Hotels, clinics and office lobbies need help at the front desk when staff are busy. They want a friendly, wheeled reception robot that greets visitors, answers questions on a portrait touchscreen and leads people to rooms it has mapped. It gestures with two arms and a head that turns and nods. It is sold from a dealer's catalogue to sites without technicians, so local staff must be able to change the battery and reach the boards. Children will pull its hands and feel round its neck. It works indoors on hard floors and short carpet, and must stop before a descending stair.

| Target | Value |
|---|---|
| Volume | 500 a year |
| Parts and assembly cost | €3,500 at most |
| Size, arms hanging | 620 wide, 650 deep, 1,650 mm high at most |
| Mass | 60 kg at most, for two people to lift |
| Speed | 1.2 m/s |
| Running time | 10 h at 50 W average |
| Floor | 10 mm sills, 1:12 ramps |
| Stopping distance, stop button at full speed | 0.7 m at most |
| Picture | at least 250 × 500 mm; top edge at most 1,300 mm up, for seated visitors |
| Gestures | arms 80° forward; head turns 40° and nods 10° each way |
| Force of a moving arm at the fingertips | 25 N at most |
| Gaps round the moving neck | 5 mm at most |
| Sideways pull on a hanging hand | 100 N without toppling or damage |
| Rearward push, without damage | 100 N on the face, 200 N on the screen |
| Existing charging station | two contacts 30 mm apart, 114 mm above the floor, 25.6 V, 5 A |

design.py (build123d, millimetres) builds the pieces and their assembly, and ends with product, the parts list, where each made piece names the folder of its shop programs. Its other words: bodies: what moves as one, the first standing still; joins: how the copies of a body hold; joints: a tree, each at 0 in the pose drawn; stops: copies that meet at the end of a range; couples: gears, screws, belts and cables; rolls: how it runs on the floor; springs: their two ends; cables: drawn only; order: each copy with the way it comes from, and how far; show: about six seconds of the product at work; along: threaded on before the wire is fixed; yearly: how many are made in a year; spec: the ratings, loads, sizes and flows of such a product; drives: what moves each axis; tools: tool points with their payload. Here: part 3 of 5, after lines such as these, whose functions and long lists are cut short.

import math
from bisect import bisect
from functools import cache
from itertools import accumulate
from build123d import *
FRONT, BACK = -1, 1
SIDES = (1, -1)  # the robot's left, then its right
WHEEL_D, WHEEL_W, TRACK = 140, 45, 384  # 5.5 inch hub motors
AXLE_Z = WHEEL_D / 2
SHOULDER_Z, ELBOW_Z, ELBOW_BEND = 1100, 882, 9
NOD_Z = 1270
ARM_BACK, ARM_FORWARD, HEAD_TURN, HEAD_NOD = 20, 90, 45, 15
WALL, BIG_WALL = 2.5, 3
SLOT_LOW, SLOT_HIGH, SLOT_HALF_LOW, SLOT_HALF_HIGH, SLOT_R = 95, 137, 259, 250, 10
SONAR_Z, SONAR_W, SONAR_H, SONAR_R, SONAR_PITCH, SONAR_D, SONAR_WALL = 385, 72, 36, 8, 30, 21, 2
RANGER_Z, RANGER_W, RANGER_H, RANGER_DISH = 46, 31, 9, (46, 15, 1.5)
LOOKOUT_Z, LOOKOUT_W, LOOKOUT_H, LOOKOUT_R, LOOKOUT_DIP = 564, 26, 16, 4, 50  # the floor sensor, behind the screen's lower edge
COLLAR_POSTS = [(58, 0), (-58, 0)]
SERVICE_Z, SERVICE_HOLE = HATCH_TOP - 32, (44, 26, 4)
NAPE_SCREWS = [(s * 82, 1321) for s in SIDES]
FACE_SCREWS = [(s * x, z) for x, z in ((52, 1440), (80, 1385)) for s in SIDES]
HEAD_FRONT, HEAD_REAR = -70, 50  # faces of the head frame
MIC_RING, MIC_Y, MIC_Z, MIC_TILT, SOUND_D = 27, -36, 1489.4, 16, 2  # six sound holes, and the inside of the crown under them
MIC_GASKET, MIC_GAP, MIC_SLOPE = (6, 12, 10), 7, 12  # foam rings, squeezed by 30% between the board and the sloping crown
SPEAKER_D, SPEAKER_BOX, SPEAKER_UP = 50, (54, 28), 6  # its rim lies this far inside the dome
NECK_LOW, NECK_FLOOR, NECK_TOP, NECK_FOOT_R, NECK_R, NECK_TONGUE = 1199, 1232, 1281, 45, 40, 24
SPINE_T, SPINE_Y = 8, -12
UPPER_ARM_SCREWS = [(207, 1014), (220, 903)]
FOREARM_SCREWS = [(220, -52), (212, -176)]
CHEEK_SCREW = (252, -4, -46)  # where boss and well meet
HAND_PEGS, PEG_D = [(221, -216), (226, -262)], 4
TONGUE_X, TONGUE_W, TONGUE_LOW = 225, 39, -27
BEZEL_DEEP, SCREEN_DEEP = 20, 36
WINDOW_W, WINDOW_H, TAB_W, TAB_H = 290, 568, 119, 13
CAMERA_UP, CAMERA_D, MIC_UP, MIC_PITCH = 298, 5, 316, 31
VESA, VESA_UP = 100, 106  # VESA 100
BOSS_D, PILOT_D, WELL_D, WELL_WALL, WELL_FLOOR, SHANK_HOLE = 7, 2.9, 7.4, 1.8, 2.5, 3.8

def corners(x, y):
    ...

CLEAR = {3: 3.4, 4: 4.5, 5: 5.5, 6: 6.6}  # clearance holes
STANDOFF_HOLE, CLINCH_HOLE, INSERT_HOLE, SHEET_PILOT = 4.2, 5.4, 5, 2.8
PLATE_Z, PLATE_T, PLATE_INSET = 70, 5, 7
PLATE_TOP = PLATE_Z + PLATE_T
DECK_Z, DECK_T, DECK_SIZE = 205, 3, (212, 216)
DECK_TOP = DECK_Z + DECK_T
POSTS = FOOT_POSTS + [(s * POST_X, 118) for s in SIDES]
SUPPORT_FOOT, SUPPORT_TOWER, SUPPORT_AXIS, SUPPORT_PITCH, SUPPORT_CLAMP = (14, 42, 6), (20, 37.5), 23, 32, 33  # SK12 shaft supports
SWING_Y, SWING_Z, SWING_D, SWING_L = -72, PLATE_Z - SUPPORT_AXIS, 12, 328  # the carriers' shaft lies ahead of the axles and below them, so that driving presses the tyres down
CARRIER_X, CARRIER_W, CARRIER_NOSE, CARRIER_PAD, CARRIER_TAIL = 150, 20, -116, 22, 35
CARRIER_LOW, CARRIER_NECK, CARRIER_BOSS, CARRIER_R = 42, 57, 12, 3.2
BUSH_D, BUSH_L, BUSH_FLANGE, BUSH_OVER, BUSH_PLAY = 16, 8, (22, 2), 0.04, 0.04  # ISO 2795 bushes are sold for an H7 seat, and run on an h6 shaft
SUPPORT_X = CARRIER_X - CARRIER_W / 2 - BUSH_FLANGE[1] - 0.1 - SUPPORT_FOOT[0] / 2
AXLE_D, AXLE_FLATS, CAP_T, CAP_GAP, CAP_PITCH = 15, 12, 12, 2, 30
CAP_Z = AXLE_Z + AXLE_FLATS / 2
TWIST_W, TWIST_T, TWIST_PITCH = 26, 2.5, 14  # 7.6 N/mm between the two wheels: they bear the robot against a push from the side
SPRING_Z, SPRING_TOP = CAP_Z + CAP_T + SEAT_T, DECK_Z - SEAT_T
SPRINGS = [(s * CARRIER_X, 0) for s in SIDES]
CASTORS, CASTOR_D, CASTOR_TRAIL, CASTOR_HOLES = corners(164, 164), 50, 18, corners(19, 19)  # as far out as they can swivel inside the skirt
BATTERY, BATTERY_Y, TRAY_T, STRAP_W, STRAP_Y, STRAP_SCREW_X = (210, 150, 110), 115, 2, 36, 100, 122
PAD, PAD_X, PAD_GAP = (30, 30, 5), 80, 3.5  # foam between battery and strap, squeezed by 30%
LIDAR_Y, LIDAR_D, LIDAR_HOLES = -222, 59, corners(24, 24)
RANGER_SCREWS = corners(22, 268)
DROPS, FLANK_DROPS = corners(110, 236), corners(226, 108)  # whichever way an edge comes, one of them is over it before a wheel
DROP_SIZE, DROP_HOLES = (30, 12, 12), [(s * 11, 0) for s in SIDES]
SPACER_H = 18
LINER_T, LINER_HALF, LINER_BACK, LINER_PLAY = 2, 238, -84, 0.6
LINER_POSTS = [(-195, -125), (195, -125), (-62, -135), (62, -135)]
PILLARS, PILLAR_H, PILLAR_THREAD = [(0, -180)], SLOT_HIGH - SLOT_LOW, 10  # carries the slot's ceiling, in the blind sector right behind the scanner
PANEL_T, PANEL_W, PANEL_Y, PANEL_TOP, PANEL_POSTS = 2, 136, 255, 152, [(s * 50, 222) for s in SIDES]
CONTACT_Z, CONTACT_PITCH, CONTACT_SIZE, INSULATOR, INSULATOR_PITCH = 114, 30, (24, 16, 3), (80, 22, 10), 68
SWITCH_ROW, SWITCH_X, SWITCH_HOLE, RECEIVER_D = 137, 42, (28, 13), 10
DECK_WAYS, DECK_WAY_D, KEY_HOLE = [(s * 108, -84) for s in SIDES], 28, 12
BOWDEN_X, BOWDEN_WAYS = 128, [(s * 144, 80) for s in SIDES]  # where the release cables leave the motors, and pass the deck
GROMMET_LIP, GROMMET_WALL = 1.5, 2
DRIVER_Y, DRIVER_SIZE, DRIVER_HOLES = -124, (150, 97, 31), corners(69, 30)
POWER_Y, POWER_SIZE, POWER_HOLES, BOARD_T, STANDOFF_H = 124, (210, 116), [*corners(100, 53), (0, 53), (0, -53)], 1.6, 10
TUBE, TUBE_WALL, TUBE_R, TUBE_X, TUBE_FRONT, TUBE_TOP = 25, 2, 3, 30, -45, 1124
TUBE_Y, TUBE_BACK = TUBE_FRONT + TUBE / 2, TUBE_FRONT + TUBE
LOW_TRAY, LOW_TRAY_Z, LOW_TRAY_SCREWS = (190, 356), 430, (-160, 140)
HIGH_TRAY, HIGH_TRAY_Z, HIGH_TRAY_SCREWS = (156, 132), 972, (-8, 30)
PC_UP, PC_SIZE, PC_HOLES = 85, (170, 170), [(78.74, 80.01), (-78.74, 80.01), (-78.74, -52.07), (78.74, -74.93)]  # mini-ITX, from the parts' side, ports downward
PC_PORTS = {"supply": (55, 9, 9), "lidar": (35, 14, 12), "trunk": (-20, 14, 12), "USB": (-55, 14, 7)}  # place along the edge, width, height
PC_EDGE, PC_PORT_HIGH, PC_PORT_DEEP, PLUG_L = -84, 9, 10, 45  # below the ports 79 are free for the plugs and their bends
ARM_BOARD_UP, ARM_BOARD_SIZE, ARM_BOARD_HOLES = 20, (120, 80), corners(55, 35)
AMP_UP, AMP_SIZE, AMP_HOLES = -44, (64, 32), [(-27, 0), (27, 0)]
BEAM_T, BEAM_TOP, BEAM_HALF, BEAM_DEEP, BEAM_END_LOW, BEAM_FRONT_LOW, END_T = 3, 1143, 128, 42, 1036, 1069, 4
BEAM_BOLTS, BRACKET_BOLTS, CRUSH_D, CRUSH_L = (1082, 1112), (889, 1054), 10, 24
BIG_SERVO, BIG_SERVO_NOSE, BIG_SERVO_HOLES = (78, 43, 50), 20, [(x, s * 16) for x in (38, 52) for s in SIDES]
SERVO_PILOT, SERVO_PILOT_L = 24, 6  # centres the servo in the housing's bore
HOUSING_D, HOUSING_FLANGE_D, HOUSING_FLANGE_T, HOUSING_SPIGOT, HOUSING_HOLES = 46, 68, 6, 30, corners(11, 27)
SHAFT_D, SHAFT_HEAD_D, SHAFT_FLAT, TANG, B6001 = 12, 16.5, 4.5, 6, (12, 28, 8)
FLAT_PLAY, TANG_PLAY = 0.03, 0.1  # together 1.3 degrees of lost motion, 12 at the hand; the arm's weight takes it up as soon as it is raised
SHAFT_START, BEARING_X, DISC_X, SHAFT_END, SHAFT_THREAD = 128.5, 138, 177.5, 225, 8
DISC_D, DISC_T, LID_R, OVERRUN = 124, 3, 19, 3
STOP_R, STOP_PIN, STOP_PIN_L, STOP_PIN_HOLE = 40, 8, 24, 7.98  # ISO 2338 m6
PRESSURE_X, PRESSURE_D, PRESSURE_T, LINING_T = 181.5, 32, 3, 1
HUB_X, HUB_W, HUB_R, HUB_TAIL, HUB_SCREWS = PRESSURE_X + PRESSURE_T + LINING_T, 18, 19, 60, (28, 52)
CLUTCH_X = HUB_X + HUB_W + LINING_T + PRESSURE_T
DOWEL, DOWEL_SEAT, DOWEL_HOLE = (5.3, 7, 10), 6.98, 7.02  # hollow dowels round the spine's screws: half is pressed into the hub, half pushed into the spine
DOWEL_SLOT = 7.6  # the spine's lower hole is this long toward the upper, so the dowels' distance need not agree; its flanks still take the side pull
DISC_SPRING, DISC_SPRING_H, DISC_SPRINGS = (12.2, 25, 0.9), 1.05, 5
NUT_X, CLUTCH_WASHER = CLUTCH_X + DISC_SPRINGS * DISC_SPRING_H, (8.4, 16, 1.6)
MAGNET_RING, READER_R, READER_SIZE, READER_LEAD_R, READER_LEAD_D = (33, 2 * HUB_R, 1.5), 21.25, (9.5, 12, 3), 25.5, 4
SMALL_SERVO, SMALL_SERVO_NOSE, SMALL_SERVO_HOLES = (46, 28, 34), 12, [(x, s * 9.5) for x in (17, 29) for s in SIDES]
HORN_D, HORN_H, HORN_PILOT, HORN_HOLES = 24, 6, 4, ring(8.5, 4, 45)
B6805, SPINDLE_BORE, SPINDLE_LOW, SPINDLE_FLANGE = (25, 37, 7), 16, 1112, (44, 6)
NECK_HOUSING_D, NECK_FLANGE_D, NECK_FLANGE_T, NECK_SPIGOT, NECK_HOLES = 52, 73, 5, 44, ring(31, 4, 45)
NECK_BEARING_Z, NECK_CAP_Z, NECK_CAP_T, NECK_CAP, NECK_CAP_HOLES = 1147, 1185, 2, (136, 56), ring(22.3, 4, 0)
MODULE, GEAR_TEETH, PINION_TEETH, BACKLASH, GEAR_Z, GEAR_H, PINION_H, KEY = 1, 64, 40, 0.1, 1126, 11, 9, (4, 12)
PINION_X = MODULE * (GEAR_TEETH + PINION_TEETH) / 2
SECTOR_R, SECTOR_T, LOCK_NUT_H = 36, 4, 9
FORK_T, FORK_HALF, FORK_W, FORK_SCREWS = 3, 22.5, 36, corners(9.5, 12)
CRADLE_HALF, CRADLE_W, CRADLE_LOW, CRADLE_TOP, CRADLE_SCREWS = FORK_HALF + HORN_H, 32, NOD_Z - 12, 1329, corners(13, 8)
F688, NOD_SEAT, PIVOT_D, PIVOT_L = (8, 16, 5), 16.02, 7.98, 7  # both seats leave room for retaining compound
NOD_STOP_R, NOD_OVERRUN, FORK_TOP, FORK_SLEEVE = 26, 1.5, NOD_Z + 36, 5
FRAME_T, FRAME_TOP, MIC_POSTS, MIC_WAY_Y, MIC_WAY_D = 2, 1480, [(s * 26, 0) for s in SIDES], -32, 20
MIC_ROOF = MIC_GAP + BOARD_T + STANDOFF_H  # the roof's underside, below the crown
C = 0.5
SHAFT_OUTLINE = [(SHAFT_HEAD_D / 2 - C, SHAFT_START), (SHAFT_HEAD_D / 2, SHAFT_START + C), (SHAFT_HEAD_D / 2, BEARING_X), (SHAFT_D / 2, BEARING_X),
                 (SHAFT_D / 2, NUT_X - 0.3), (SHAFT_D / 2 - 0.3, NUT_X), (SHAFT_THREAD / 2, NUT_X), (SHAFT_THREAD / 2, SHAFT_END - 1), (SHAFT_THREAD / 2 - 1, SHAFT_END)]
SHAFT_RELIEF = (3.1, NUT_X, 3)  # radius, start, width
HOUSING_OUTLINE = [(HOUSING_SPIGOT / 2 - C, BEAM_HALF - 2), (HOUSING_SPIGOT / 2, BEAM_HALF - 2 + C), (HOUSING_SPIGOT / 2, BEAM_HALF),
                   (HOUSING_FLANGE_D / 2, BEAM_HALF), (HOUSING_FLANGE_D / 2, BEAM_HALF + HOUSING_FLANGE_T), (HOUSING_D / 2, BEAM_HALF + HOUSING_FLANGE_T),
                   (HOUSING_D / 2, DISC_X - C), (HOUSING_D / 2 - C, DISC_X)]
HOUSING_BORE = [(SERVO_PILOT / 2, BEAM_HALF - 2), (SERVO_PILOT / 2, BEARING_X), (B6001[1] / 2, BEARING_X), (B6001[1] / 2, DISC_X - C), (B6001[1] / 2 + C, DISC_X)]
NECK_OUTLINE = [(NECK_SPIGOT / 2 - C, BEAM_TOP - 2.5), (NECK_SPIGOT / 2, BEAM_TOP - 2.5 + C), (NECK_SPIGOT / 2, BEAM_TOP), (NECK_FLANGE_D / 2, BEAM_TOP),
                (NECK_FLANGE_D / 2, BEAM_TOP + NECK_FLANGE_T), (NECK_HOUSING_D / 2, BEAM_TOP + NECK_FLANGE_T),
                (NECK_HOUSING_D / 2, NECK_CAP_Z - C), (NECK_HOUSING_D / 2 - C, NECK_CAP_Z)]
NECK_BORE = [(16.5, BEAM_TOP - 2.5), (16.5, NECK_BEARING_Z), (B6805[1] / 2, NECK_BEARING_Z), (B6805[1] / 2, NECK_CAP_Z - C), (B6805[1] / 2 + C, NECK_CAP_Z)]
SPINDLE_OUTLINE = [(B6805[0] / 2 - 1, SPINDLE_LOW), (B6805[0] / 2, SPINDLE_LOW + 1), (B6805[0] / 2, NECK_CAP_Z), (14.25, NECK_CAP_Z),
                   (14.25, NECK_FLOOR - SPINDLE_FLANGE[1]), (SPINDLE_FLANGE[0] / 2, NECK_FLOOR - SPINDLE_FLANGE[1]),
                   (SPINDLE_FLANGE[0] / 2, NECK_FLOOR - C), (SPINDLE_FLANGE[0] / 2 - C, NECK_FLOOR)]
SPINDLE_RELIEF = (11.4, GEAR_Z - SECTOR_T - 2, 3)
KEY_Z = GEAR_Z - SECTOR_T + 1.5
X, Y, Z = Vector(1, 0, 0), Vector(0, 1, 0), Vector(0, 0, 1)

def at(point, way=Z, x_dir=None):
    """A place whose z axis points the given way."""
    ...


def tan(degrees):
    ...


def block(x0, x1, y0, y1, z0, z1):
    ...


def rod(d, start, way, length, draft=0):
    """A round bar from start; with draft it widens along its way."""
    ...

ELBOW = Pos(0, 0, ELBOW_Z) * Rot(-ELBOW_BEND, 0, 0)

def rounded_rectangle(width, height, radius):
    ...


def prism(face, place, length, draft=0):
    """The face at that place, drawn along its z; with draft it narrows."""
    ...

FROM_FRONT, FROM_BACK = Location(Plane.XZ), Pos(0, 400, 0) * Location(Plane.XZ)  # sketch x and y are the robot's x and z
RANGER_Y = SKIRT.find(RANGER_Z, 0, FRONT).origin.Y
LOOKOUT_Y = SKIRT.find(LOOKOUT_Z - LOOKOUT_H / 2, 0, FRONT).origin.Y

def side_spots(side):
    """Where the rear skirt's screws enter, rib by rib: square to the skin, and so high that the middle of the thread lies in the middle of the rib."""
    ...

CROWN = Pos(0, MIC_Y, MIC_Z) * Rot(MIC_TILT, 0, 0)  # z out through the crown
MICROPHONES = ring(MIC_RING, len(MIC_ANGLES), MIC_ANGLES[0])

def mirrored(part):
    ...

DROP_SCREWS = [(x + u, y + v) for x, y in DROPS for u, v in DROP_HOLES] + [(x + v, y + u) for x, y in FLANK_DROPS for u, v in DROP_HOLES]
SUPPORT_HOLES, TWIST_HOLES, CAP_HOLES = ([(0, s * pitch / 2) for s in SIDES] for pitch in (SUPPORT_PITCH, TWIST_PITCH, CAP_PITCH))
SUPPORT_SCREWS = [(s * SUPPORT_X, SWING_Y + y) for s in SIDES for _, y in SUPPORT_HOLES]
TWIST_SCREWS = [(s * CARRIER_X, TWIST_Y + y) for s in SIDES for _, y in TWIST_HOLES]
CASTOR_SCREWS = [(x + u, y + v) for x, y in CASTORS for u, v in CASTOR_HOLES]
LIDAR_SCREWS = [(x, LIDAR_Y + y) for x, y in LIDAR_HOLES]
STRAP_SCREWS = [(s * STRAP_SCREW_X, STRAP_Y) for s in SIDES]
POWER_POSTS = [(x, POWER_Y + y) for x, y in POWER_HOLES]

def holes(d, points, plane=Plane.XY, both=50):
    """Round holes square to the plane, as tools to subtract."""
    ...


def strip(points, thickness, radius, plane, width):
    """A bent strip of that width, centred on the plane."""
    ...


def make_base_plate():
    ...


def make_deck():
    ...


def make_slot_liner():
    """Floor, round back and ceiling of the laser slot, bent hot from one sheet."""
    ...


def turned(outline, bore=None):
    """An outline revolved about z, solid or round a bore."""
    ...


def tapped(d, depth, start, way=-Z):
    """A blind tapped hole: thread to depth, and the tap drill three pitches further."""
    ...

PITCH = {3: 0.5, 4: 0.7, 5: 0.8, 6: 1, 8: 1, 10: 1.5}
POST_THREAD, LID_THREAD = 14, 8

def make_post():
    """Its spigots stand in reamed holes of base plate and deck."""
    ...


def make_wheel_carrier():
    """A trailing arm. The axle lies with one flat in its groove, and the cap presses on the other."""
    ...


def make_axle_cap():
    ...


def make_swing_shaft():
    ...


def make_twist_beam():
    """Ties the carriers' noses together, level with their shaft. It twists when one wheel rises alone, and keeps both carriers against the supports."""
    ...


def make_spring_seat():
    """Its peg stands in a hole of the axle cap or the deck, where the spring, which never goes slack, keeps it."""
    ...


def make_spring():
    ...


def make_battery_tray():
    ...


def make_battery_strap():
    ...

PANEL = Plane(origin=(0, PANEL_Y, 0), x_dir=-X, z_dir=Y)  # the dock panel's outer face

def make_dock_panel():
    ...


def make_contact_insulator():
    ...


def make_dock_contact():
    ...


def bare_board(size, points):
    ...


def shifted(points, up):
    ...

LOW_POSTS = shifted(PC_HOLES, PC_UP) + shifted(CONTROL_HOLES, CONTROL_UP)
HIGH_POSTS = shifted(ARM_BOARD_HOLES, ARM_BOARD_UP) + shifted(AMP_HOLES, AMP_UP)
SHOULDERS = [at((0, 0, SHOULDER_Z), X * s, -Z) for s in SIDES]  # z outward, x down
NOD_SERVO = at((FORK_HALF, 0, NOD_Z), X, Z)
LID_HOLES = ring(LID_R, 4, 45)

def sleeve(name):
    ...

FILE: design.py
def make_shoulder_inner_spacer():
    return sleeve("shoulder inner")


def make_shoulder_outer_spacer():
    return sleeve("shoulder outer")


def make_clutch_spacer():
    return sleeve("clutch")


def make_shoulder_housing():
    with BuildPart() as housing:
        add(turned(HOUSING_OUTLINE, HOUSING_BORE))
        add(holes(CLEAR[4], HOUSING_HOLES, Plane.XY.offset(BEAM_HALF), 10), mode=Mode.SUBTRACT)
        add([tapped(3, LID_THREAD, (x, y, DISC_X)) for x, y in LID_HOLES], mode=Mode.SUBTRACT)
    return housing.part


def relief(radius, start, width):
    return turned([(30, start), (30, start + width)], [(radius, start), (radius, start + width)])


def make_shoulder_shaft():
    """Its bearings are a push fit, and the clutch's springs clamp their inner rings. The servo's tang drives the slot in its head;
    the two flats drive the clutch plates. The springs ride on its full diameter, and the nut runs its washer home against the shoulder behind them."""
    with BuildPart() as shaft:
        add(turned(SHAFT_OUTLINE))
        add(relief(*SHAFT_RELIEF), mode=Mode.SUBTRACT)
        add(block(-10, 10, -(TANG + TANG_PLAY) / 2, (TANG + TANG_PLAY) / 2, SHAFT_START, SHAFT_START + TANG + 0.5), mode=Mode.SUBTRACT)
        add([block(-10, 10, s * SHAFT_FLAT, s * 10, PRESSURE_X - 1, NUT_X + 1) for s in SIDES], mode=Mode.SUBTRACT)
    return shaft.part


def make_shoulder_disc():
    """The dark ring at the shoulder seam. It keeps the bearings in, and its arc slot stops the arm just past its range."""
    with BuildPart() as disc:
        with BuildSketch():
            Ellipse(DISC_D / 2, DISC_D / 2 - 11)
            Circle(12, mode=Mode.SUBTRACT)
            SlotArc(CenterArc((0, 0), STOP_R, ARM_BACK + OVERRUN, -ARM_BACK - ARM_FORWARD - 2 * OVERRUN, mode=Mode.PRIVATE), STOP_PIN + 0.6, mode=Mode.SUBTRACT)
            with Locations(LID_HOLES):
                Circle(CLEAR[3] / 2, mode=Mode.SUBTRACT)
            with Locations((-READER_LEAD_R, 0)):
                Circle(READER_LEAD_D / 2, mode=Mode.SUBTRACT)
        extrude(amount=DISC_T)
    return disc.part


CLUTCH_SLOT = (SHAFT_D + 0.1, 2 * SHAFT_FLAT + FLAT_PLAY, 1)


def make_clutch_plate():
    """Its slot is broached to fit the shaft's flats."""
    with BuildPart() as plate:
        with BuildSketch():
            Circle(PRESSURE_D / 2)
            RectangleRounded(*CLUTCH_SLOT, mode=Mode.SUBTRACT)
        extrude(amount=PRESSURE_T)
    return plate.part


HUB_SEAT = SPINE_Y + SPINE_T / 2
HUB_TAIL_T = -2 * HUB_SEAT


def make_arm_hub():
    """Held between the clutch linings; its tail carries the spine and the stop pin, and its inner face the arm encoder's magnet ring."""
    with BuildPart() as hub:
        with BuildSketch() as outline:
            with Locations(Rot(0, 0, 180)):
                Circle(HUB_R)
            with Locations((0, HUB_SEAT)):
                Rectangle(HUB_TAIL, HUB_TAIL_T, align=(Align.MIN, Align.MIN))
            fillet(outline.vertices().filter_by(lambda v: 0 < v.X < HUB_R + 1), 4)
        extrude(amount=HUB_W)
        add(holes(SHAFT_D + 0.1, [(0, 0)]) + holes(STOP_PIN_HOLE, [(STOP_R, 0)]), mode=Mode.SUBTRACT)
        add(holes(5, [(x, HUB_W / 2) for x in HUB_SCREWS], Plane.XZ), mode=Mode.SUBTRACT)
        add([rod(DOWEL_SEAT, (x, HUB_SEAT, HUB_W / 2), Y, DOWEL[2] / 2 + 0.5) for x in HUB_SCREWS], mode=Mode.SUBTRACT)
    return hub.part


SPINE_TOP_X = HUB_X + HUB_W / 2


@cache
def make_left_spine():
    """Runs from the hub to the hand, with the elbow's bend in it."""
    forearm = Plane(ELBOW * Pos(0, SPINE_Y) * Location(Plane.XZ))
    end, knee = forearm.from_local_coords((0, HAND_PEGS[-1][1] - 9)), ELBOW_Z - SPINE_Y * tan(ELBOW_BEND / 2)
    top = SHOULDER_Z - HUB_SCREWS[0] + 7
    with BuildPart() as spine:
        add(strip([(SPINE_Y, top), (SPINE_Y, knee), (end.Y, end.Z)], SPINE_T, 4 * SPINE_T, Plane.YZ.offset(210), 70))
        with BuildSketch(Plane.XZ.offset(-50)):
            Polygon((HUB_X, top), (HUB_X, 1042), (196, 1014), (TONGUE_X - 14, 925), (TONGUE_X - 14, 830), (203, 740), (203, 600), (235, 600),
                    (TONGUE_X + 12, 830), (TONGUE_X + 12, 1000), (226, 1050), (212, top), align=None)
        extrude(amount=150, mode=Mode.INTERSECT)
        with BuildSketch(forearm):
            Polygon((200, -214), (200, -280), (218, -280), (218, -242), align=None)  # clears the root of the thumb
        extrude(amount=SPINE_T, both=True, mode=Mode.SUBTRACT)
        with BuildSketch(Plane.XZ):
            with Locations((SPINE_TOP_X, SHOULDER_Z - HUB_SCREWS[0])):
                Circle(DOWEL_HOLE / 2)
            with Locations((SPINE_TOP_X, SHOULDER_Z - HUB_SCREWS[1])):
                SlotOverall(DOWEL_SLOT, DOWEL_HOLE, rotation=90)
        extrude(amount=50, mode=Mode.SUBTRACT)
        add(holes(PEG_D, UPPER_ARM_SCREWS, Plane.XZ), mode=Mode.SUBTRACT)
        add(holes(PEG_D, FOREARM_SCREWS + HAND_PEGS, forearm), mode=Mode.SUBTRACT)
    return spine.part


def make_right_spine():
    return mirrored(make_left_spine())


# ======== Neck

def make_neck_housing():
    with BuildPart() as housing:
        add(turned(NECK_OUTLINE, NECK_BORE))
        add(holes(CLEAR[3], NECK_HOLES, Plane.XY.offset(BEAM_TOP), 10), mode=Mode.SUBTRACT)
        add([tapped(3, LID_THREAD, (x, y, NECK_CAP_Z)) for x, y in NECK_CAP_HOLES], mode=Mode.SUBTRACT)
    return housing.part


def make_neck_inner_spacer():
    return sleeve("neck inner")


def make_neck_outer_spacer():
    return sleeve("neck outer")


def make_gear_spacer():
    return sleeve("gear")


def make_pivot_bush():
    return sleeve("pivot")


def make_neck_cap():
    """Keeps the bearings in, and carries the collar."""
    with BuildPart() as cap:
        with BuildSketch():
            RectangleRounded(*NECK_CAP, 12)
            Circle(16.5, mode=Mode.SUBTRACT)
        extrude(amount=NECK_CAP_T)
        add(holes(CLEAR[3], NECK_CAP_HOLES) + holes(SHANK_HOLE, COLLAR_POSTS), mode=Mode.SUBTRACT)
    return cap.part

def make_spindle():
    """Its bearings are a push fit; the lock nut clamps their inner rings, the gear and the turn stop."""
    with BuildPart() as spindle:
        add(turned(SPINDLE_OUTLINE, [(SPINDLE_BORE / 2, SPINDLE_LOW), (SPINDLE_BORE / 2, NECK_FLOOR)]))
        add(relief(*SPINDLE_RELIEF), mode=Mode.SUBTRACT)
        with BuildSketch(Plane.YZ.offset(B6805[0] / 2 - 2.5)):
            with Locations((0, KEY_Z + KEY[1] / 2)):
                SlotOverall(KEY[1], KEY[0], rotation=90)  # DIN 6885 key 4 x 4, a small one for the hollow shaft
        extrude(amount=5, mode=Mode.SUBTRACT)
        add(holes(3, FORK_SCREWS, Plane.XY.offset(NECK_FLOOR), SPINDLE_FLANGE[1]), mode=Mode.SUBTRACT)
    return spindle.part


def spur(teeth):
    """Involute teeth of 20 degrees, with a tooth on +x."""
    pitch_r = MODULE * teeth / 2
    base_r, root_r, tip_r = pitch_r * math.cos(math.radians(20)), pitch_r - 1.25 * MODULE, pitch_r + MODULE
    roll = lambda r: math.tan(a := math.acos(min(base_r / r, 1))) - a
    half = lambda r: (math.pi * MODULE / 2 - BACKLASH) / (2 * pitch_r) + roll(pitch_r) - roll(r)
    edges = []
    for k in range(teeth):
        spot = lambda r, way, k=k: (r * math.cos(a := 2 * math.pi * k / teeth + way * half(r)), r * math.sin(a))
        edges += [Edge.make_three_point_arc(*(spot(r, -1) for r in (root_r, pitch_r, tip_r))), Edge.make_line(spot(tip_r, -1), spot(tip_r, 1)),
                  Edge.make_three_point_arc(*(spot(r, 1) for r in (tip_r, pitch_r, root_r))), Edge.make_line(spot(root_r, 1), spot(root_r, -1, k + 1))]
    return Face(Wire(edges))


def make_neck_gear():
    with BuildPart() as gear:
        extrude(spur(GEAR_TEETH), amount=GEAR_H, dir=Z)
        Hole(B6805[0] / 2 + 0.02)
        add(block(0, B6805[0] / 2 + 1.8, -KEY[0] / 2, KEY[0] / 2, 0, GEAR_H), mode=Mode.SUBTRACT)
    return gear.part


def make_turn_stop():
    """Keyed under the gear. Its corners meet the column's tubes just past the head's range, so the leads can't be wound up."""
    half = 180 - math.degrees(math.acos(-TUBE_BACK / SECTOR_R)) - HEAD_TURN - OVERRUN
    with BuildPart() as stop:
        with BuildSketch():
            Circle(SECTOR_R)
            Polygon((0, 0), *[(s * 200 * math.sin(math.radians(half)), 200 * math.cos(math.radians(half))) for s in SIDES], align=None, mode=Mode.INTERSECT)
            Circle(19)
            Circle(B6805[0] / 2 + 0.15, mode=Mode.SUBTRACT)
            Rectangle(B6805[0] / 2 + 1.8, KEY[0] + 0.3, align=(Align.MIN, Align.CENTER), mode=Mode.SUBTRACT)
        extrude(amount=SECTOR_T)
    return stop.part


def make_neck_pinion():
    with BuildPart() as pinion:
        extrude(spur(PINION_TEETH), amount=PINION_H, dir=Z)
        Hole(HORN_PILOT / 2)
        add(holes(CLEAR[3], HORN_HOLES), mode=Mode.SUBTRACT)
    return pinion.part


FORK_Z = NECK_FLOOR + WALL
FORK_LINE, CRADLE_LINE = ([(-x, end), (-x, z), (x, z), (x, end)] for x, z, end in (
    (FORK_HALF + FORK_T / 2, FORK_Z + FORK_T / 2, FORK_TOP), (CRADLE_HALF + FORK_T / 2, CRADLE_TOP - FORK_T / 2, CRADLE_LOW)))
NOD_WINDOW = round(F688[0] + 2 * NOD_STOP_R * math.sin(math.radians(HEAD_NOD + NOD_OVERRUN)))


def make_nod_fork():
    floor = Plane.XY.offset(FORK_Z)
    with BuildPart() as fork:
        add(strip(FORK_LINE, FORK_T, FORK_T, Plane.XZ, FORK_W))
        add(holes(SPINDLE_BORE, [(0, 0)], floor, 5) + holes(CLEAR[3], FORK_SCREWS, floor, 5), mode=Mode.SUBTRACT)
        add(holes(HORN_D + 2, [(0, 0)], Plane(NOD_SERVO), 5) + holes(CLEAR[3], SMALL_SERVO_HOLES, Plane(NOD_SERVO), 5), mode=Mode.SUBTRACT)
        add([rod(CLINCH_HOLE, (0, 0, z), -X, 30) for z in (NOD_Z, NOD_Z + NOD_STOP_R)], mode=Mode.SUBTRACT)
    return fork.part


def make_head_cradle():
    """One leg is screwed to the servo's horn. The other holds the bearing, and its window stops the nod just past its range."""
    with BuildPart() as cradle:
        add(strip(CRADLE_LINE, FORK_T, FORK_T, Plane.XZ, CRADLE_W))
        add(holes(CLEAR[3], HORN_HOLES, Plane(NOD_SERVO), 10) + holes(3, CRADLE_SCREWS, Plane.XY.offset(CRADLE_TOP), 5), mode=Mode.SUBTRACT)
        add([rod(NOD_SEAT, (0, 0, NOD_Z), -X, 40), rod(NOD_WINDOW, (0, 0, NOD_Z + NOD_STOP_R), -X, 40), rod(HORN_PILOT + 0.2, (0, 0, NOD_Z), X, 40)], mode=Mode.SUBTRACT)
    return cradle.part


def make_head_frame():
    """Floor on the cradle, front wall for the face, a roof for the microphones that leans with the crown, and two tabs for the rear shell."""
    front, floor, rear = HEAD_FRONT + FRAME_T / 2, CRADLE_TOP + FRAME_T / 2, HEAD_REAR - FRAME_T / 2
    roof = Plane(CROWN * Pos(0, 14, FRAME_T / 2 - MIC_ROOF))
    ridge = roof.origin
    half = [(82, CRADLE_TOP), (82, 1345), (87, 1375), (87, 1392), (60, 1447), (34, 1449), (34, FRAME_TOP)]
    with BuildPart() as frame:
        add(strip([(ridge.Y, ridge.Z), (front, ridge.Z - (ridge.Y - front) * tan(MIC_TILT)), (front, floor), (rear - 9, floor)], FRAME_T, FRAME_T, Plane.YZ, 180))
        with BuildSketch(Plane.XZ):
            Polygon(*half, *[(-x, z) for x, z in half[::-1]], align=None)
        extrude(amount=100, both=True, mode=Mode.INTERSECT)
        for x, z in NAPE_SCREWS:
            add(strip([(rear - 30, floor), (rear, floor), (rear, z - 7)], FRAME_T, FRAME_T, Plane.YZ.offset(x), 15))
        with BuildSketch(Plane.XZ.offset(-HEAD_FRONT)):
            with Locations((0, 1392)):
                RectangleRounded(96, 64, 14)
        extrude(amount=-FRAME_T, mode=Mode.SUBTRACT)
        add(holes(MIC_WAY_D, [(0, MIC_WAY_Y)], Plane.XY.offset(floor), 5), mode=Mode.SUBTRACT)  # for the microphones' lead
        add(holes(SHANK_HOLE, FACE_SCREWS, Plane.XZ.offset(-front), 5) + holes(SHEET_PILOT, NAPE_SCREWS, Plane.XZ.offset(-rear), 5), mode=Mode.SUBTRACT)
        add(holes(CLEAR[3], CRADLE_SCREWS, Plane.XY.offset(floor), 5) + holes(STANDOFF_HOLE, MIC_POSTS, Plane(CROWN).offset(-MIC_ROOF), 5), mode=Mode.SUBTRACT)
    return frame.part


# ======== Bought parts, drawn to their outside sizes

HEADS = {"ISO4762": {3: (5.5, 3), 4: (7, 4), 5: (8.5, 5), 6: (10, 6)}, "ISO7380": {3: (5.7, 1.65), 4: (7.6, 2.2)}, "FLANGED": {6: (13.6, 3.3)},
         "TAPPING": {3.5: (6.6, 2.9)}}
NUTS = {"ISO10511 M3": (3, 5.5, 2.4, 4), "ISO4035 M6x0.75": (6, 10, 3), "ISO7040 M6": (6, 10, 5.2, 7), "ISO7040 M8": (8, 13, 6.8, 9.2), "ISO4035 M8x1": (8, 13, 4)}
SCREWS = {  # those that go into a tapped hole in metal are fitted with medium threadlocker
    "Castor screw": "ISO4762 M5x8", "Post screw": "FLANGED M6x12", "Deck screw": "FLANGED M6x12", "Column screw": "ISO4762 M6x20",
    "Axle cap screw": "ISO4762 M5x40", "Strap screw": "ISO4762 M5x10", "Lidar screw": "ISO4762 M4x12", "Ranger screw": "ISO4762 M3x6",
    "Spacer screw": "ISO7380 M4x8", "Insulator screw": "ISO7380 M4x10", "Contact screw": "ISO10642 M3x20", "Hem screw": "ISO4762 M4x12",
    "Driver screw": "ISO7380 M3x6", "Board screw": "ISO7380 M3x6", "Tray screw": "TAPPING 3.5x9.5", "Waist screw": "ISO7380 M4x10",
    "Beam bolt": "ISO4762 M6x40", "Chest screw": "ISO7380 M4x8", "Back screw": "TAPPING 3.5x13", "Big servo screw": "ISO4762 M4x10",
    "Housing screw": "ISO4762 M4x10", "Disc screw": "ISO7380 M3x8", "Spine screw": "ISO4762 M5x25", "Arm screw": "TAPPING 3.5x19",
    "Neck housing screw": "ISO4762 M3x8", "Neck cap screw": "ISO7380 M3x8", "Collar screw": "TAPPING 3.5x9.5", "Small servo screw": "ISO7380 M3x8",
    "Pinion screw": "ISO4762 M3x12", "Fork screw": "ISO4762 M3x10", "Horn screw": "ISO7380 M3x6", "Pivot screw": "ISO7380 M4x12",
    "Head frame screw": "ISO7380 M3x5", "Face screw": "TAPPING 3.5x9.5", "Nape screw": "TAPPING 3.5x9.5", "Bezel screw": "TAPPING 3.5x13",
    "VESA screw": "ISO4762 M4x12", "Fan screw": "ISO4762 M3x20", "Drop sensor screw": "ISO4762 M3x6", "Side screw": "TAPPING 3.5x13",
    "Cheek screw": "TAPPING 3.5x13", "Support screw": "ISO4762 M5x12", "Twist beam screw": "ISO4762 M5x12", "Hip screw": "TAPPING 3.5x13",
    "Support clamp screw": "ISO4762 M4x20", "Pillar screw": "ISO7380 M4x8"}


@cache
def screw(name):
    """Origin under the head, shank toward -z."""
    kind, size = SCREWS[name].split()
    d, length = (float(v) for v in size.lstrip("M").split("x"))
    shank = [(d * (0.1 if kind == "TAPPING" else 0.38), -length), (d / 2, -length + d * (0.8 if kind == "TAPPING" else 0.12))]
    if kind == "ISO10642":
        across, high, head = 2.24 * d, 0, [(d / 2, -0.62 * d), (1.12 * d, 0)]
    else:
        across, high = HEADS[kind][d]
        top = [(across / 2, high - 0.1 * d), (across / 2 - 0.1 * d, high)] if kind == "ISO4762" else [(across / 2, high * 0.3), (across * 0.3, high)]
        head = [(d / 2, 0), (across / 2, 0), *top]
    with BuildPart() as part:
        add(turned(shank + head))
        with BuildSketch(Plane.XY.offset(high)):
            RegularPolygon(across * 0.24, 6)
        extrude(amount=-0.4 * d, mode=Mode.SUBTRACT)
    return part.part


@cache
def nut(d, flats, high, over_insert=None):
    with BuildPart() as part:
        with BuildSketch():
            RegularPolygon(flats / 2, 6, major_radius=False)
            Circle(d / 2, mode=Mode.SUBTRACT)
        extrude(amount=high)
        if over_insert:
            add(turned([(0.47 * flats, high), (0.4 * flats, over_insert)], [(d / 2, high), (d / 2, over_insert)]))
    return part.part


@cache
def tube(bore, outside, length):
    return turned([(outside / 2, 0), (outside / 2, length)], [(bore / 2, 0), (bore / 2, length)])


def inner_ring(size):
    return tube(size[0], size[0] + 0.32 * (size[1] - size[0]) - 0.04, size[2])


def outer_ring(size):
    return tube(size[0] + 0.32 * (size[1] - size[0]) + 0.2, size[1], size[2])


def bought(solids, cuts=()):
    with BuildPart() as part:
        add(solids)
        if cuts:
            add(cuts, mode=Mode.SUBTRACT)
    return part.part


def slab(width, length, low, high, radius=2, centre=(0, 0)):
    return prism(rounded_rectangle(width, length, radius), Pos(*centre, low), high - low)


def sunk(d, points, z, depth):
    """Tapped holes from the height z; a negative depth runs downward."""
    return [rod(d, (x, y, z), Z * math.copysign(1, depth), abs(depth)) for x, y in points]


def female(d, points, z, depth, pitch=None):
    return [{"male": False, "d": d, "pitch": pitch or PITCH[d], "from": [x, y, z], "to": [x, y, z + depth]} for x, y in points]


def male(d, pitch, z0, z1):
    return [{"male": True, "d": d, "pitch": pitch, "from": [0, 0, z0], "to": [0, 0, z1]}]


AXLE_END, GLAND, BOWDEN_Z, STATOR_D, STATOR_W = CARRIER_X - CARRIER_W / 2 - 4, (20, 14), AXLE_Z + 18, 96, 24


def hub_motor_axle():
    """The axle with its twelve-tooth stator and the brake's coil. z is the robot's x. The lead and the wire that lifts the brake
    leave through the bore in its flatted end, by a gland with a socket for the release cable."""
    flats = [block(s * AXLE_FLATS / 2, s * 10, -10, 10, AXLE_END, CARRIER_X + CARRIER_W / 2) for s in SIDES]
    slots = [block(30, STATOR_D, -1.5, 1.5, 0, TRACK).moved(Rot(0, 0, 30 * k)) for k in range(12)]
    stator = rod(STATOR_D, (0, 0, (TRACK - STATOR_W) / 2), Z, STATOR_W).cut(*slots)
    gland = [slab(GLAND[0], GLAND[0], AXLE_END - GLAND[1], AXLE_END, 4), rod(7, (0, 0, BOWDEN_X), X, BOWDEN_Z - AXLE_Z)]
    return bought([rod(AXLE_D, (0, 0, AXLE_END), Z, TRACK / 2 + 18 - AXLE_END), stator, rod(44, (0, 0, (TRACK + STATOR_W) / 2), Z, 1.4), *gland],
                  flats + sunk(8, [(0, 0)], AXLE_END - GLAND[1], 6))


def shaft_support():
    """Hangs under z = 0. A screw draws its slit shut."""
    (long, wide, thick), (tower, high), screw_axis = SUPPORT_FOOT, SUPPORT_TOWER, (0, 0, -SUPPORT_CLAMP)
    body = [block(-long / 2, long / 2, -wide / 2, wide / 2, -thick, 0), block(-long / 2, long / 2, -tower / 2, tower / 2, -high, 0)]
    return bought(body, [rod(SWING_D, (-long, 0, -SUPPORT_AXIS), X, 2 * long), block(-long, long, -0.75, 0.75, -high, -SUPPORT_AXIS),
                         rod(CLEAR[4], screw_axis, Y, tower), rod(4, screw_axis, -Y, tower), *holes(CLEAR[5], SUPPORT_HOLES)])


def swing_bush():
    """Its flange lies under z = 0."""
    r, flange, thick = (BUSH_D + BUSH_OVER) / 2, BUSH_FLANGE[0] / 2, BUSH_FLANGE[1]
    bore = (SWING_D + BUSH_PLAY) / 2
    return turned([(flange, -thick), (flange, 0), (r, 0), (r, BUSH_L - C), (r - C, BUSH_L)], [(bore + C, -thick), (bore, C - thick), (bore, BUSH_L)])


def hub_motor_wheel():
    inside, outside, r = (TRACK - WHEEL_W) / 2, (TRACK + WHEEL_W) / 2, WHEEL_D / 2
    outline = [(AXLE_D / 2 + 0.05, inside), (22, inside), (26, inside + 3), (r - 17, inside + 3), (r - 16, inside), (r - 5, inside), (r, inside + 6),
               (r, outside - 6), (r - 5, outside), (r - 16, outside), (r - 17, outside - 3), (26, outside - 3), (22, outside)]
    bore, magnets = AXLE_D / 2 + 0.05, STATOR_D / 2 + 0.5
    room = [(bore, inside + 9), (magnets, inside + 7), (magnets, outside - 7), (bore, outside - 9)]
    return turned(outline, [(bore, inside + 1), *room, (bore, outside - 4), (0, outside - 4), (0, outside)])


CASTOR_RACE = 61
CASTOR_AXLE = Vector(0, CASTOR_TRAIL, CASTOR_D / 2)


def castor_plate():
    return bought([slab(50, 50, PLATE_Z - 3, PLATE_Z, 5), rod(36, (0, 0, CASTOR_RACE), Z, 6)],
                  holes(CLEAR[5], CASTOR_HOLES, both=80) + sunk(10, [(0, 0)], CASTOR_RACE, 7))


def castor_fork():
    cheek = Face(Wire.make_polygon([(0, y, z) for y, z in ((-14, 57), (14, 57), (CASTOR_TRAIL + 8, 30), (CASTOR_TRAIL + 6, 18), (CASTOR_TRAIL - 6, 18))]))
    cheeks = [Solid.extrude(cheek.moved(Pos(s * 11, 0, 0)), X * s * 2) for s in SIDES]
    return bought([rod(38, (0, 0, 56), Z, CASTOR_RACE - 56), rod(9.9, (0, 0, CASTOR_RACE), Z, 6.9), *cheeks, rod(6, CASTOR_AXLE - X * 14, X, 28)])


def castor_wheel():
    r = CASTOR_D / 2
    return turned([(8, -10.9), (9, -9), (r - 3, -10), (r, -6), (r, 6), (r - 3, 10), (9, 9), (8, 10.9)], [(3.05, -10.9), (3.05, 10.9)])


def battery():
    """The sockets for load, charge and data are on its back."""
    return bought([slab(*BATTERY[:2], 0, BATTERY[2], 6), *(block(*across, 70, BATTERY[1] / 2 + 8, 52, 68) for across in ((-84, -56), (-98, -87), (60, 72)))])


def grommet(hole, thickness):
    """For a hole of that size in a wall that stands on z = 0."""
    r, lip = hole / 2, GROMMET_LIP
    outline = [(r + lip, -lip), (r + lip, 0), (r, 0), (r, thickness), (r + lip, thickness), (r + lip, thickness + lip)]
    return turned(outline, [(r - GROMMET_WALL, -lip), (r - GROMMET_WALL, thickness + lip)])


def clinch_nut():
    return turned([(CLINCH_HOLE / 2, -0.9), (CLINCH_HOLE / 2, 0), (3.95, 0), (3.95, 2)], [(2, -0.9), (2, 2)])


def lidar():
    head = turned([(LIDAR_D / 2, 15), (LIDAR_D / 2, 54), (LIDAR_D / 2 - 2, 59)])
    return bought([slab(62, 62, 0, 15, 5), head], sunk(4, LIDAR_HOLES, 0, 9))


def ranger():
    """Its nose fills the window in the base."""
    nose = prism(rounded_rectangle(RANGER_W - 1, RANGER_H - 1, 2.5), FROM_FRONT * Pos(0, RANGER_Z, 280), -RANGER_Y - RANGER_DISH[2] - 280)
    return bought([block(-17, 17, -282, -260, RANGER_Z - 8, PLATE_Z), block(-27, 27, -275, -261, PLATE_Z - 3, PLATE_Z), nose], holes(CLEAR[3], RANGER_SCREWS, both=80))


def drop_sensor():
    """Hangs under z = 0 and looks at the floor."""
    width, length, high = DROP_SIZE
    return bought([slab(width, length, -3, 0), slab(width / 2, length, -high, -3, 1)], holes(CLEAR[3], DROP_HOLES) + sunk(4, [(s * 3.5, 0) for s in SIDES], -high, 1))


def floor_sensor():
    """Fills its window in the apron. The lens is in the sloping underside of its nose."""
    low, reach = LOOKOUT_Z - LOOKOUT_H / 2, 10
    case = prism(rounded_rectangle(LOOKOUT_W - 0.1, LOOKOUT_H - 0.1, LOOKOUT_R), FROM_FRONT * Pos(0, LOOKOUT_Z, -LOOKOUT_Y - 16), 16 + reach)
    lens = at((0, LOOKOUT_Y, low), -Y * math.cos(math.radians(LOOKOUT_DIP)) - Z * math.sin(math.radians(LOOKOUT_DIP)), X)
    return bought([case], [slab(60, 60, 0, 30).moved(lens), rod(7, (0, 6.5, -0.6), Z, 1).moved(lens)])


def spacer():
    """Male and female hexagon spacer."""
    return bought([nut(4, 7, SPACER_H), rod(4, (0, 0, -PLATE_T), Z, PLATE_T + 9)])


def slot_pillar():
    """Hexagon spacer, tapped at both ends."""
    with BuildPart() as pillar:
        with BuildSketch():
            RegularPolygon(7 / 2, 6, major_radius=False)
        extrude(amount=PILLAR_H)
        chamfer(pillar.edges().filter_by(Plane.XY), C)
        add(sunk(4, [(0, 0)], 0, PILLAR_THREAD) + sunk(4, [(0, 0)], PILLAR_H, -PILLAR_THREAD), mode=Mode.SUBTRACT)
    return pillar.part


def wheel_driver():
    w, l, h = DRIVER_SIZE
    fins = [block(x, x + 2, -l / 2 + 16, l / 2 - 4, h - 8, h) for x in range(-56, 57, 10)]
    return bought([slab(w, l, 0, 3), slab(w - 24, l, 3, h - 8), *fins], holes(CLEAR[3], DRIVER_HOLES))


def module(size, points, parts):
    """A bought board with its tallest parts: (width, length, height, x, y)."""
    return bought([bare_board(size, points), *(slab(w, l, BOARD_T, BOARD_T + h, 1, (x, y)) for w, l, h, x, y in parts)])


SINK_UP, SINK_H, FAN_T, FAN_HOLES = 8, 22, 15, corners(25, 25)
SINK_HOLES = shifted(FAN_HOLES, SINK_UP)


def navigation_pc():
    sink = [(66, 66, 6, 0, SINK_UP), *((2.4, 66, SINK_H, x, SINK_UP) for x in (-16, -8, 0, 8, 16)), *((10, 66, SINK_H, s * 26, SINK_UP) for s in SIDES)]
    board = module(PC_SIZE, PC_HOLES, [*sink, (136, 22, 18, 0, PC_EDGE + 11), (10, 72, 8, 60, 10), (22, 44, 4, -58, 20)])
    middle = BOARD_T + PC_PORT_HIGH
    ports = [block(x - w / 2, x + w / 2, PC_EDGE, PC_EDGE + PC_PORT_DEEP, middle - h / 2, middle + h / 2) for x, w, h in PC_PORTS.values()]
    return bought([board], sunk(3, SINK_HOLES, BOARD_T + SINK_H, -8) + ports)


def fan():
    hub = [rod(24, (0, 0, 0), Z, FAN_T), *(block(-29, 29, -1.5, 1.5, FAN_T - 3, FAN_T).moved(Rot(0, 0, a)) for a in (45, 135))]
    blades = [block(10, 27, -6, 6, -0.5, 0.5).moved(Rot(0, 0, 360 / 7 * k) * Pos(0, 0, 6) * Rot(35, 0, 0)) for k in range(7)]
    return bought([slab(60, 60, 0, FAN_T, 4) - rod(56, (0, 0, 0), Z, FAN_T), *hub, *blades], holes(CLEAR[3], FAN_HOLES))


def arm_computer():
    return module(ARM_BOARD_SIZE, ARM_BOARD_HOLES, [(36, 36, 10, 0, 0), (90, 14, 12, 0, 32), (14, 50, 9, 52, -2), (14, 50, 9, -52, -2)])


def amplifier():
    return module(AMP_SIZE, AMP_HOLES, [(20, 16, 8, 0, 6), (36, 8, 9, 0, -11)])


def microphone_gasket():
    """Drawn nearly as it sits; the crown falls toward +x."""
    return split(tube(*MIC_GASKET), Plane(Pos(0, 0, MIC_GAP + 0.6) * Rot(0, MIC_SLOPE, 0)), Keep.BOTTOM)


def microphone_ring():
    return bought([rod(66, (0, 0, 0), Z, BOARD_T), *sunk(MIC_GASKET[0] - 0.4, MICROPHONES, BOARD_T, 3)], holes(3.2, MIC_POSTS))


def antenna():
    return turned([(3, -6.5), (3, 0), (5, 0), (5, 8), (4, 10), (3.5, 48), (2, 50)])


def spring_wings(half, width, wall=PANEL_T):
    """Two barbs that catch behind a panel, and the slits that let them spring."""
    barb = Face(Wire.make_polygon([(x, -width / 2, z - wall) for x, z in ((half - 0.8, 0), (half + 0.7, 0), (half - 0.8, -7))]))
    slits = [block(half - 2, half - 1, -15, 15, -12, -0.4), block(half - 2, half + 1, -15, 15, -0.8, -0.4)]
    return [turn * Solid.extrude(barb, Y * width) for turn in TURNED], [turn * slit for turn in TURNED for slit in slits]


def main_switch():
    w, h = SWITCH_HOLE
    barbs, slits = spring_wings(w / 2 - 0.1, h - 2)
    return bought([slab(w + 3, h + 4, 0, 2, 1), slab(w - 5, h - 2, 2, 6, 1), block(0.1 - w / 2, w / 2 - 0.1, 0.1 - h / 2, h / 2 - 0.1, -16, 0),
                   *barbs, *(block(x - 0.4, x + 0.4, -3, 3, -24, -16) for x in (-8, 8))], slits)


def service_panel():
    w, h, r = SERVICE_HOLE
    barbs, slits = spring_wings(w / 2 - 0.1, h - 2 * r - 2, WALL)
    ports = [block(-17, -3, -7, 5, -10, 2), block(0, 5.5, -6.5, 6.5, -8, 2)]
    return bought([slab(w + 4, h + 4, 0, 2, r), slab(w - 0.2, h - 0.2, -22, 0, r), rod(10, (14, 0, 2), Z, 2), *barbs], slits + ports)


def charge_socket():
    return turned([(3.25, -13), (3.25, -8), (4, -8), (4, 0), (5, 0), (5, 2)], [(0, -13), (0, -7), (2.8, -7), (2.8, 2)])


def dock_receiver():
    r = RECEIVER_D / 2 - 0.1
    barbs, slits = spring_wings(r, 2)
    return bought([turned([(r, -14), (r, 0), (6.5, 0), (6.5, 2), (4, 6)]), *barbs], slits)


def stop_button():
    return turned([(10, -48), (10, -16), (11, -16), (11, 0), (15, 0), (15, 7), (9, 8), (9, 13), (20, 15), (20, 21), (14, 25)])


def release_knob():
    """A quarter turn winds in both cables, lifts the brakes and opens the stop line; a detent holds it there."""
    return bought([turned([(10, -44), (10, -16), (11, -16), (11, 0), (15, 0), (15, 6), (13, 8)]), slab(9, 38, 7, 24, 4)])


def sonar():
    return turned([(SONAR_D / 2 - 1.6, -16), (SONAR_D / 2 - 1.6, 0), (SONAR_D / 2 - 0.05, 0), (SONAR_D / 2 - 0.05, 3), (SONAR_D / 2 - 2, 4.5), (4, 4.5), (3, 5.5)])


def servo_case(size, nose, points, d):
    """Its mounting face lies on z = 0, with the output at the origin."""
    length, width, deep = size
    return bought([slab(length, width, -deep, 0, 4, (length / 2 - nose, 0))], sunk(d, points, 0, -9) + sunk(10, [(0, 0)], 0, -6))


def big_servo():
    return bought([servo_case(BIG_SERVO, BIG_SERVO_NOSE, BIG_SERVO_HOLES, 4), tube(SHAFT_HEAD_D + 1, SERVO_PILOT - 0.03, SERVO_PILOT_L)])


def arm_reader():
    """Lies on the shoulder disc and reads the magnet ring across 0.5 of air; the gland of its lead locates it."""
    return bought([slab(*READER_SIZE[:2], 0, READER_SIZE[2], 2, (-READER_R, 0)), rod(READER_LEAD_D - 0.1, (-READER_LEAD_R, 0, -DISC_T), Z, DISC_T + 0.4)])


def big_servo_output():
    reach = SHAFT_START - BEAM_HALF + END_T
    return bought([rod(9.9, (0, 0, -5.9), Z, 6.2), rod(16, (0, 0, 0.3), Z, reach - 0.5), block(-7, 7, -TANG / 2, TANG / 2, 1, reach + TANG)])


def small_servo_output():
    return bought([rod(9.9, (0, 0, -5.9), Z, 6.2), rod(HORN_D, (0, 0, 0.3), Z, HORN_H - 0.3), rod(HORN_PILOT - 0.05, (0, 0, HORN_H), Z, 2)], sunk(3, HORN_HOLES, HORN_H, -5))


def disc_spring():
    """As the clutch nut squeezes it."""
    inner, outer, thick = DISC_SPRING[0] / 2, DISC_SPRING[1] / 2, DISC_SPRING[2]
    return turned([(outer, 0), (outer, thick), (outer - 0.8, thick), (inner + 0.8, DISC_SPRING_H), (inner, DISC_SPRING_H)], [(outer - 0.8, 0), (inner, DISC_SPRING_H - thick)])


def shaft_nut():
    return bought([tube(B6805[0], 38, LOCK_NUT_H)], [block(17, 20, -2.5, 2.5, 0, LOCK_NUT_H).moved(Rot(0, 0, a)) for a in range(0, 360, 90)])


def parallel_key():
    return prism(rounded_rectangle(KEY[1], KEY[0], KEY[0] / 2 - 0.01), Pos(), KEY[0])


def flanged_outer_ring():
    return bought([outer_ring(F688), tube(14, 18, 1)])


def loudspeaker():
    """In its sealed back box. Its rim lies on z = 0, facing +z."""
    r, deep = SPEAKER_BOX[0] / 2, SPEAKER_BOX[1]
    return turned([(r - 3, -deep), (r, 3 - deep), (r, -2.5), (SPEAKER_D / 2, -2.5), (SPEAKER_D / 2, 0)], [(0, -deep), (0, -5), (7, -7), (SPEAKER_D / 2 - 4, 0)])


VESA_HOLES = shifted(corners(VESA / 2, VESA / 2), VESA_UP)


def touch_display():
    """Cover glass, a bar-type panel whose picture fills the window, and the controller's box with its VESA 100 nuts."""
    back = WALL - SCREEN_DEEP
    return bought([slab(WINDOW_W + 10, WINDOW_H + 10, -WALL - 2, -WALL), slab(WINDOW_W + 12, WINDOW_H + 12, -16, -WALL - 2), slab(132, 132, back, -16, 4, (0, VESA_UP))],
                  sunk(4, VESA_HOLES, back, 10) + [slab(24, 24, back, back + 8, 2, (0, VESA_UP))])


def camera():
    return bought([slab(38, 12, -9, 0, 1), rod(CAMERA_D - 0.2, (0, 0, 0), Z, WALL - 0.4)])


def microphone_bar():
    return slab(3 * MIC_PITCH + 12, 9, -4, 0, 1)


# ======== Places

def on(place, points, z=0, way=1):
    """Places at those points of a frame, at the height z; with way -1 they point down."""
    return [place * Pos(x, y, z) * Rot(0 if way > 0 else 180, 0, 0) for x, y in points]


def up(places, z):
    return [place * Pos(0, 0, z) for place in places]


FLOOR = Location()
TURNED = [Rot(0, 0, 0), Rot(0, 0, 180)]  # a left piece, and the same piece on the right
CARRIERS = [at((s * CARRIER_X - CARRIER_W / 2, 0, 0), X, Y) for s in SIDES]
BUSHES = [at((s * (CARRIER_X + end * CARRIER_W / 2), SWING_Y, SWING_Z), X * -s * end) for s in SIDES for end in (-1, 1)]
CAP_SCREWS = [(x + u, y + v) for x, y in SPRINGS for u, v in CAP_HOLES]
DROP_PLACES = on(FLOOR, DROPS, PLATE_Z) + [place * Rot(0, 0, 90) for place in on(FLOOR, FLANK_DROPS, PLATE_Z)]
HUB_MOTORS = [at((0, 0, AXLE_Z), X * s, Z) for s in SIDES]
CASTOR_PLACES = on(FLOOR, CASTORS)
BATTERY_PADS = [Pos(0, STRAP_Y, PLATE_TOP + TRAY_T) * place for s in SIDES
                for place in (Pos(s * PAD_X, 0, BATTERY[2]), at((s * BATTERY[0] / 2, 0, BATTERY[2] / 2), X * s, Z))]
LOW, HIGH = (at((0, TUBE_BACK, z), Y, -X) for z in (LOW_TRAY_Z, HIGH_TRAY_Z))  # trays: z to the back, y up
FAN = LOW * Pos(0, PC_UP + SINK_UP, STANDOFF_H + BOARD_T + SINK_H)
DOCK = PANEL.location
CONTACTS = on(DOCK, [(s * CONTACT_PITCH / 2, CONTACT_Z) for s in SIDES], INSULATOR[2])
STANDOFFS = on(FLOOR, POWER_POSTS, DECK_Z) + on(LOW, LOW_POSTS) + on(HIGH, HIGH_POSTS) + on(CROWN, MIC_POSTS, -MIC_ROOF)
BOLTS = [(s * TUBE_X, z) for z in BEAM_BOLTS + BRACKET_BOLTS for s in SIDES]
SIDE_SCREWS = [spot.location for spots in side_spots(BACK).values() for spot in spots]
BIG_SERVOS = up(SHOULDERS, BEAM_HALF - END_T)
HALF_TOOTH = 180 / PINION_TEETH
PINION = Pos(PINION_X, 0, BEAM_TOP - HORN_H - PINION_H) * Rot(0, 0, HALF_TOOTH)
PIVOTS = [at((-FORK_HALF - FORK_T, 0, z), -X) for z in (NOD_Z, NOD_Z + NOD_STOP_R)]  # the nod's axle, then its stop
NOD_BEARING = at((-CRADLE_HALF - FORK_T - 1, 0, NOD_Z), X)


def flipped(x, thickness):
    """A flat shoulder piece from x outward: on the right it lies the other way up, so that its holes mirror the left's."""
    return [SHOULDERS[0] * Pos(0, 0, x), SHOULDERS[0] * Pos(0, 0, -x - thickness)]


def shoulder(*places):
    return [side * Pos(0, 0, x) for side in SHOULDERS for x in places]


def both_arms(points, x):
    """Places for screws that point inward from x on both shoulders."""
    return [p for s in SIDES for p in on(SHOULDERS[0], points, s * x, s)]


SPRING_STACKS = [side * Pos(0, 0, CLUTCH_X + (k + k % 2) * DISC_SPRING_H) * Rot(180 * (k % 2), 0, 0) for side in SHOULDERS for k in range(DISC_SPRINGS)]
SPINE_SEATS = [at((s * SPINE_TOP_X, HUB_SEAT, SHOULDER_Z - z), -Y) for s in SIDES for z in HUB_SCREWS]
CHEEK_SCREWS = [ELBOW * at((s * CHEEK_SCREW[0], CHEEK_SCREW[1] + WELL_FLOOR, CHEEK_SCREW[2]), Y) for s in SIDES]
ARM_SCREWS = [frame * at((s * x, SPINE_Y + SPINE_T / 2 + WELL_FLOOR, z), Y)
              for s in SIDES for frame, points in ((FLOOR, UPPER_ARM_SCREWS), (ELBOW, FOREARM_SCREWS)) for x, z in points]


def copies(part, places):
    return [place * part for place in places]


if __name__ == "__main__":
    assembly = Compound(children=[
        Pos(0, 0, PLATE_Z) * make_base_plate(),  # Base plate-1
        *copies(castor_plate(), CASTOR_PLACES),  # Castor plate
        *copies(castor_fork(), CASTOR_PLACES),  # Castor fork
        *copies(castor_wheel(), [p * at(CASTOR_AXLE, X) for p in CASTOR_PLACES]),  # Castor wheel
        *copies(screw("Castor screw"), on(FLOOR, CASTOR_SCREWS, PLATE_Z - 3, -1)),  # Castor screw
        *copies(make_post(), on(FLOOR, POSTS, PLATE_TOP)),  # Post
        *copies(screw("Post screw"), on(FLOOR, POSTS, PLATE_Z, -1)),  # Post screw
        *copies(shaft_support(), on(FLOOR, [(s * SUPPORT_X, SWING_Y) for s in SIDES], PLATE_Z)),  # Shaft support

        *copies(screw("Support screw"), on(FLOOR, SUPPORT_SCREWS, PLATE_Z - SUPPORT_FOOT[2], -1)),  # Support screw
        *copies(screw("Support clamp screw"), [at((s * SUPPORT_X, SWING_Y + SUPPORT_TOWER[0] / 2, PLATE_Z - SUPPORT_CLAMP), Y) for s in SIDES]),  # Support clamp screw
        at((0, SWING_Y, SWING_Z), X) * make_swing_shaft(),  # Swing shaft-1
        *copies(make_wheel_carrier(), CARRIERS),  # Wheel carrier
        *copies(swing_bush(), BUSHES),  # Swing bush
        Pos(0, 0, SWING_Z - TWIST_T / 2) * make_twist_beam(),  # Twist beam-1
        *copies(screw("Twist beam screw"), on(FLOOR, TWIST_SCREWS, SWING_Z - TWIST_T / 2, -1)),  # Twist beam screw
        *copies(hub_motor_axle(), HUB_MOTORS),  # Hub motor axle
        *copies(hub_motor_wheel(), HUB_MOTORS),  # Hub motor wheel
        *copies(make_axle_cap(), on(FLOOR, SPRINGS, CAP_Z)),  # Axle cap
        *copies(screw("Axle cap screw"), on(FLOOR, CAP_SCREWS, CARRIER_LOW, -1)),  # Axle cap screw
        *copies(make_spring_seat(), on(FLOOR, SPRINGS, CAP_Z + CAP_T) + on(FLOOR, SPRINGS, DECK_Z, -1)),  # Spring seat
        *copies(make_spring(), on(FLOOR, SPRINGS, SPRING_Z)),  # Spring
        Pos(0, BATTERY_Y, PLATE_TOP) * make_battery_tray(),  # Battery tray-1
        Pos(0, BATTERY_Y, PLATE_TOP + TRAY_T) * battery(),  # Battery-1
        Pos(0, STRAP_Y, PLATE_TOP + TRAY_T) * make_battery_strap(),  # Battery strap-1
        *copies(slab(*PAD[:2], 0, PAD[2]), BATTERY_PADS),  # Battery pad
        *copies(screw("Strap screw"), on(FLOOR, STRAP_SCREWS, PLATE_TOP + 2 * TRAY_T)),  # Strap screw
        Pos(0, LIDAR_Y, PLATE_TOP) * lidar(),  # Lidar-1
        *copies(screw("Lidar screw"), on(FLOOR, LIDAR_SCREWS, PLATE_Z, -1)),  # Lidar screw
        *copies(ranger(), TURNED),  # Range sensor
        *copies(drop_sensor(), DROP_PLACES),  # Drop sensor
        *copies(screw("Drop sensor screw"), on(FLOOR, DROP_SCREWS, PLATE_Z - 3, -1)),  # Drop sensor screw
        *copies(screw("Ranger screw"), on(FLOOR, RANGER_SCREWS, PLATE_Z - 3, -1)),  # Ranger screw
        *copies(spacer(), on(FLOOR, LINER_POSTS + PANEL_POSTS, PLATE_TOP)),  # Spacer
        FLOOR * make_slot_liner(),  # Slot liner-1
        *copies(slot_pillar(), on(FLOOR, PILLARS, SLOT_LOW)),  # Slot pillar
        *copies(screw("Pillar screw"), on(FLOOR, PILLARS, SLOT_LOW - LINER_T, -1) + on(FLOOR, PILLARS, SLOT_HIGH + LINER_T)),  # Pillar screw
        FLOOR * make_dock_panel(),  # Dock panel-1
        *copies(screw("Spacer screw"), on(FLOOR, LINER_POSTS + PANEL_POSTS, SLOT_LOW)),  # Spacer screw
        DOCK * Pos(0, CONTACT_Z) * make_contact_insulator(),  # Contact insulator-1
        *copies(screw("Insulator screw"), on(DOCK, [(s * INSULATOR_PITCH / 2, CONTACT_Z) for s in SIDES], -PANEL_T, -1)),  # Insulator screw
        *copies(make_dock_contact(), CONTACTS),  # Dock contact
        *copies(screw("Contact screw"), up(CONTACTS, CONTACT_SIZE[2] - 0.04)),  # Contact screw
        *copies(nut(*NUTS["ISO10511 M3"]), [p * Pos(0, 0, -INSULATOR[2]) * Rot(180, 0, 0) for p in CONTACTS]),  # Contact nut
        DOCK * Pos(SWITCH_X, SWITCH_ROW) * main_switch(),  # Main switch-1
        DOCK * Pos(0, SWITCH_ROW) * dock_receiver(),  # Dock receiver-1
        DOCK * Pos(-SWITCH_X, SWITCH_ROW) * charge_socket(),  # Charge socket-1
        DOCK * Pos(-SWITCH_X, SWITCH_ROW, -PANEL_T - 4) * nut(*NUTS["ISO4035 M8x1"]),  # Charge socket nut-1
        Pos(0, 0, DECK_Z) * make_deck(),  # Deck-1
        *copies(grommet(DECK_WAY_D, DECK_T), on(FLOOR, DECK_WAYS + BOWDEN_WAYS, DECK_Z)),  # Deck grommet
        *copies(screw("Deck screw"), on(FLOOR, POSTS[4:], DECK_TOP)),  # Deck screw
        Pos(0, DRIVER_Y, DECK_TOP) * wheel_driver(),  # Wheel driver-1
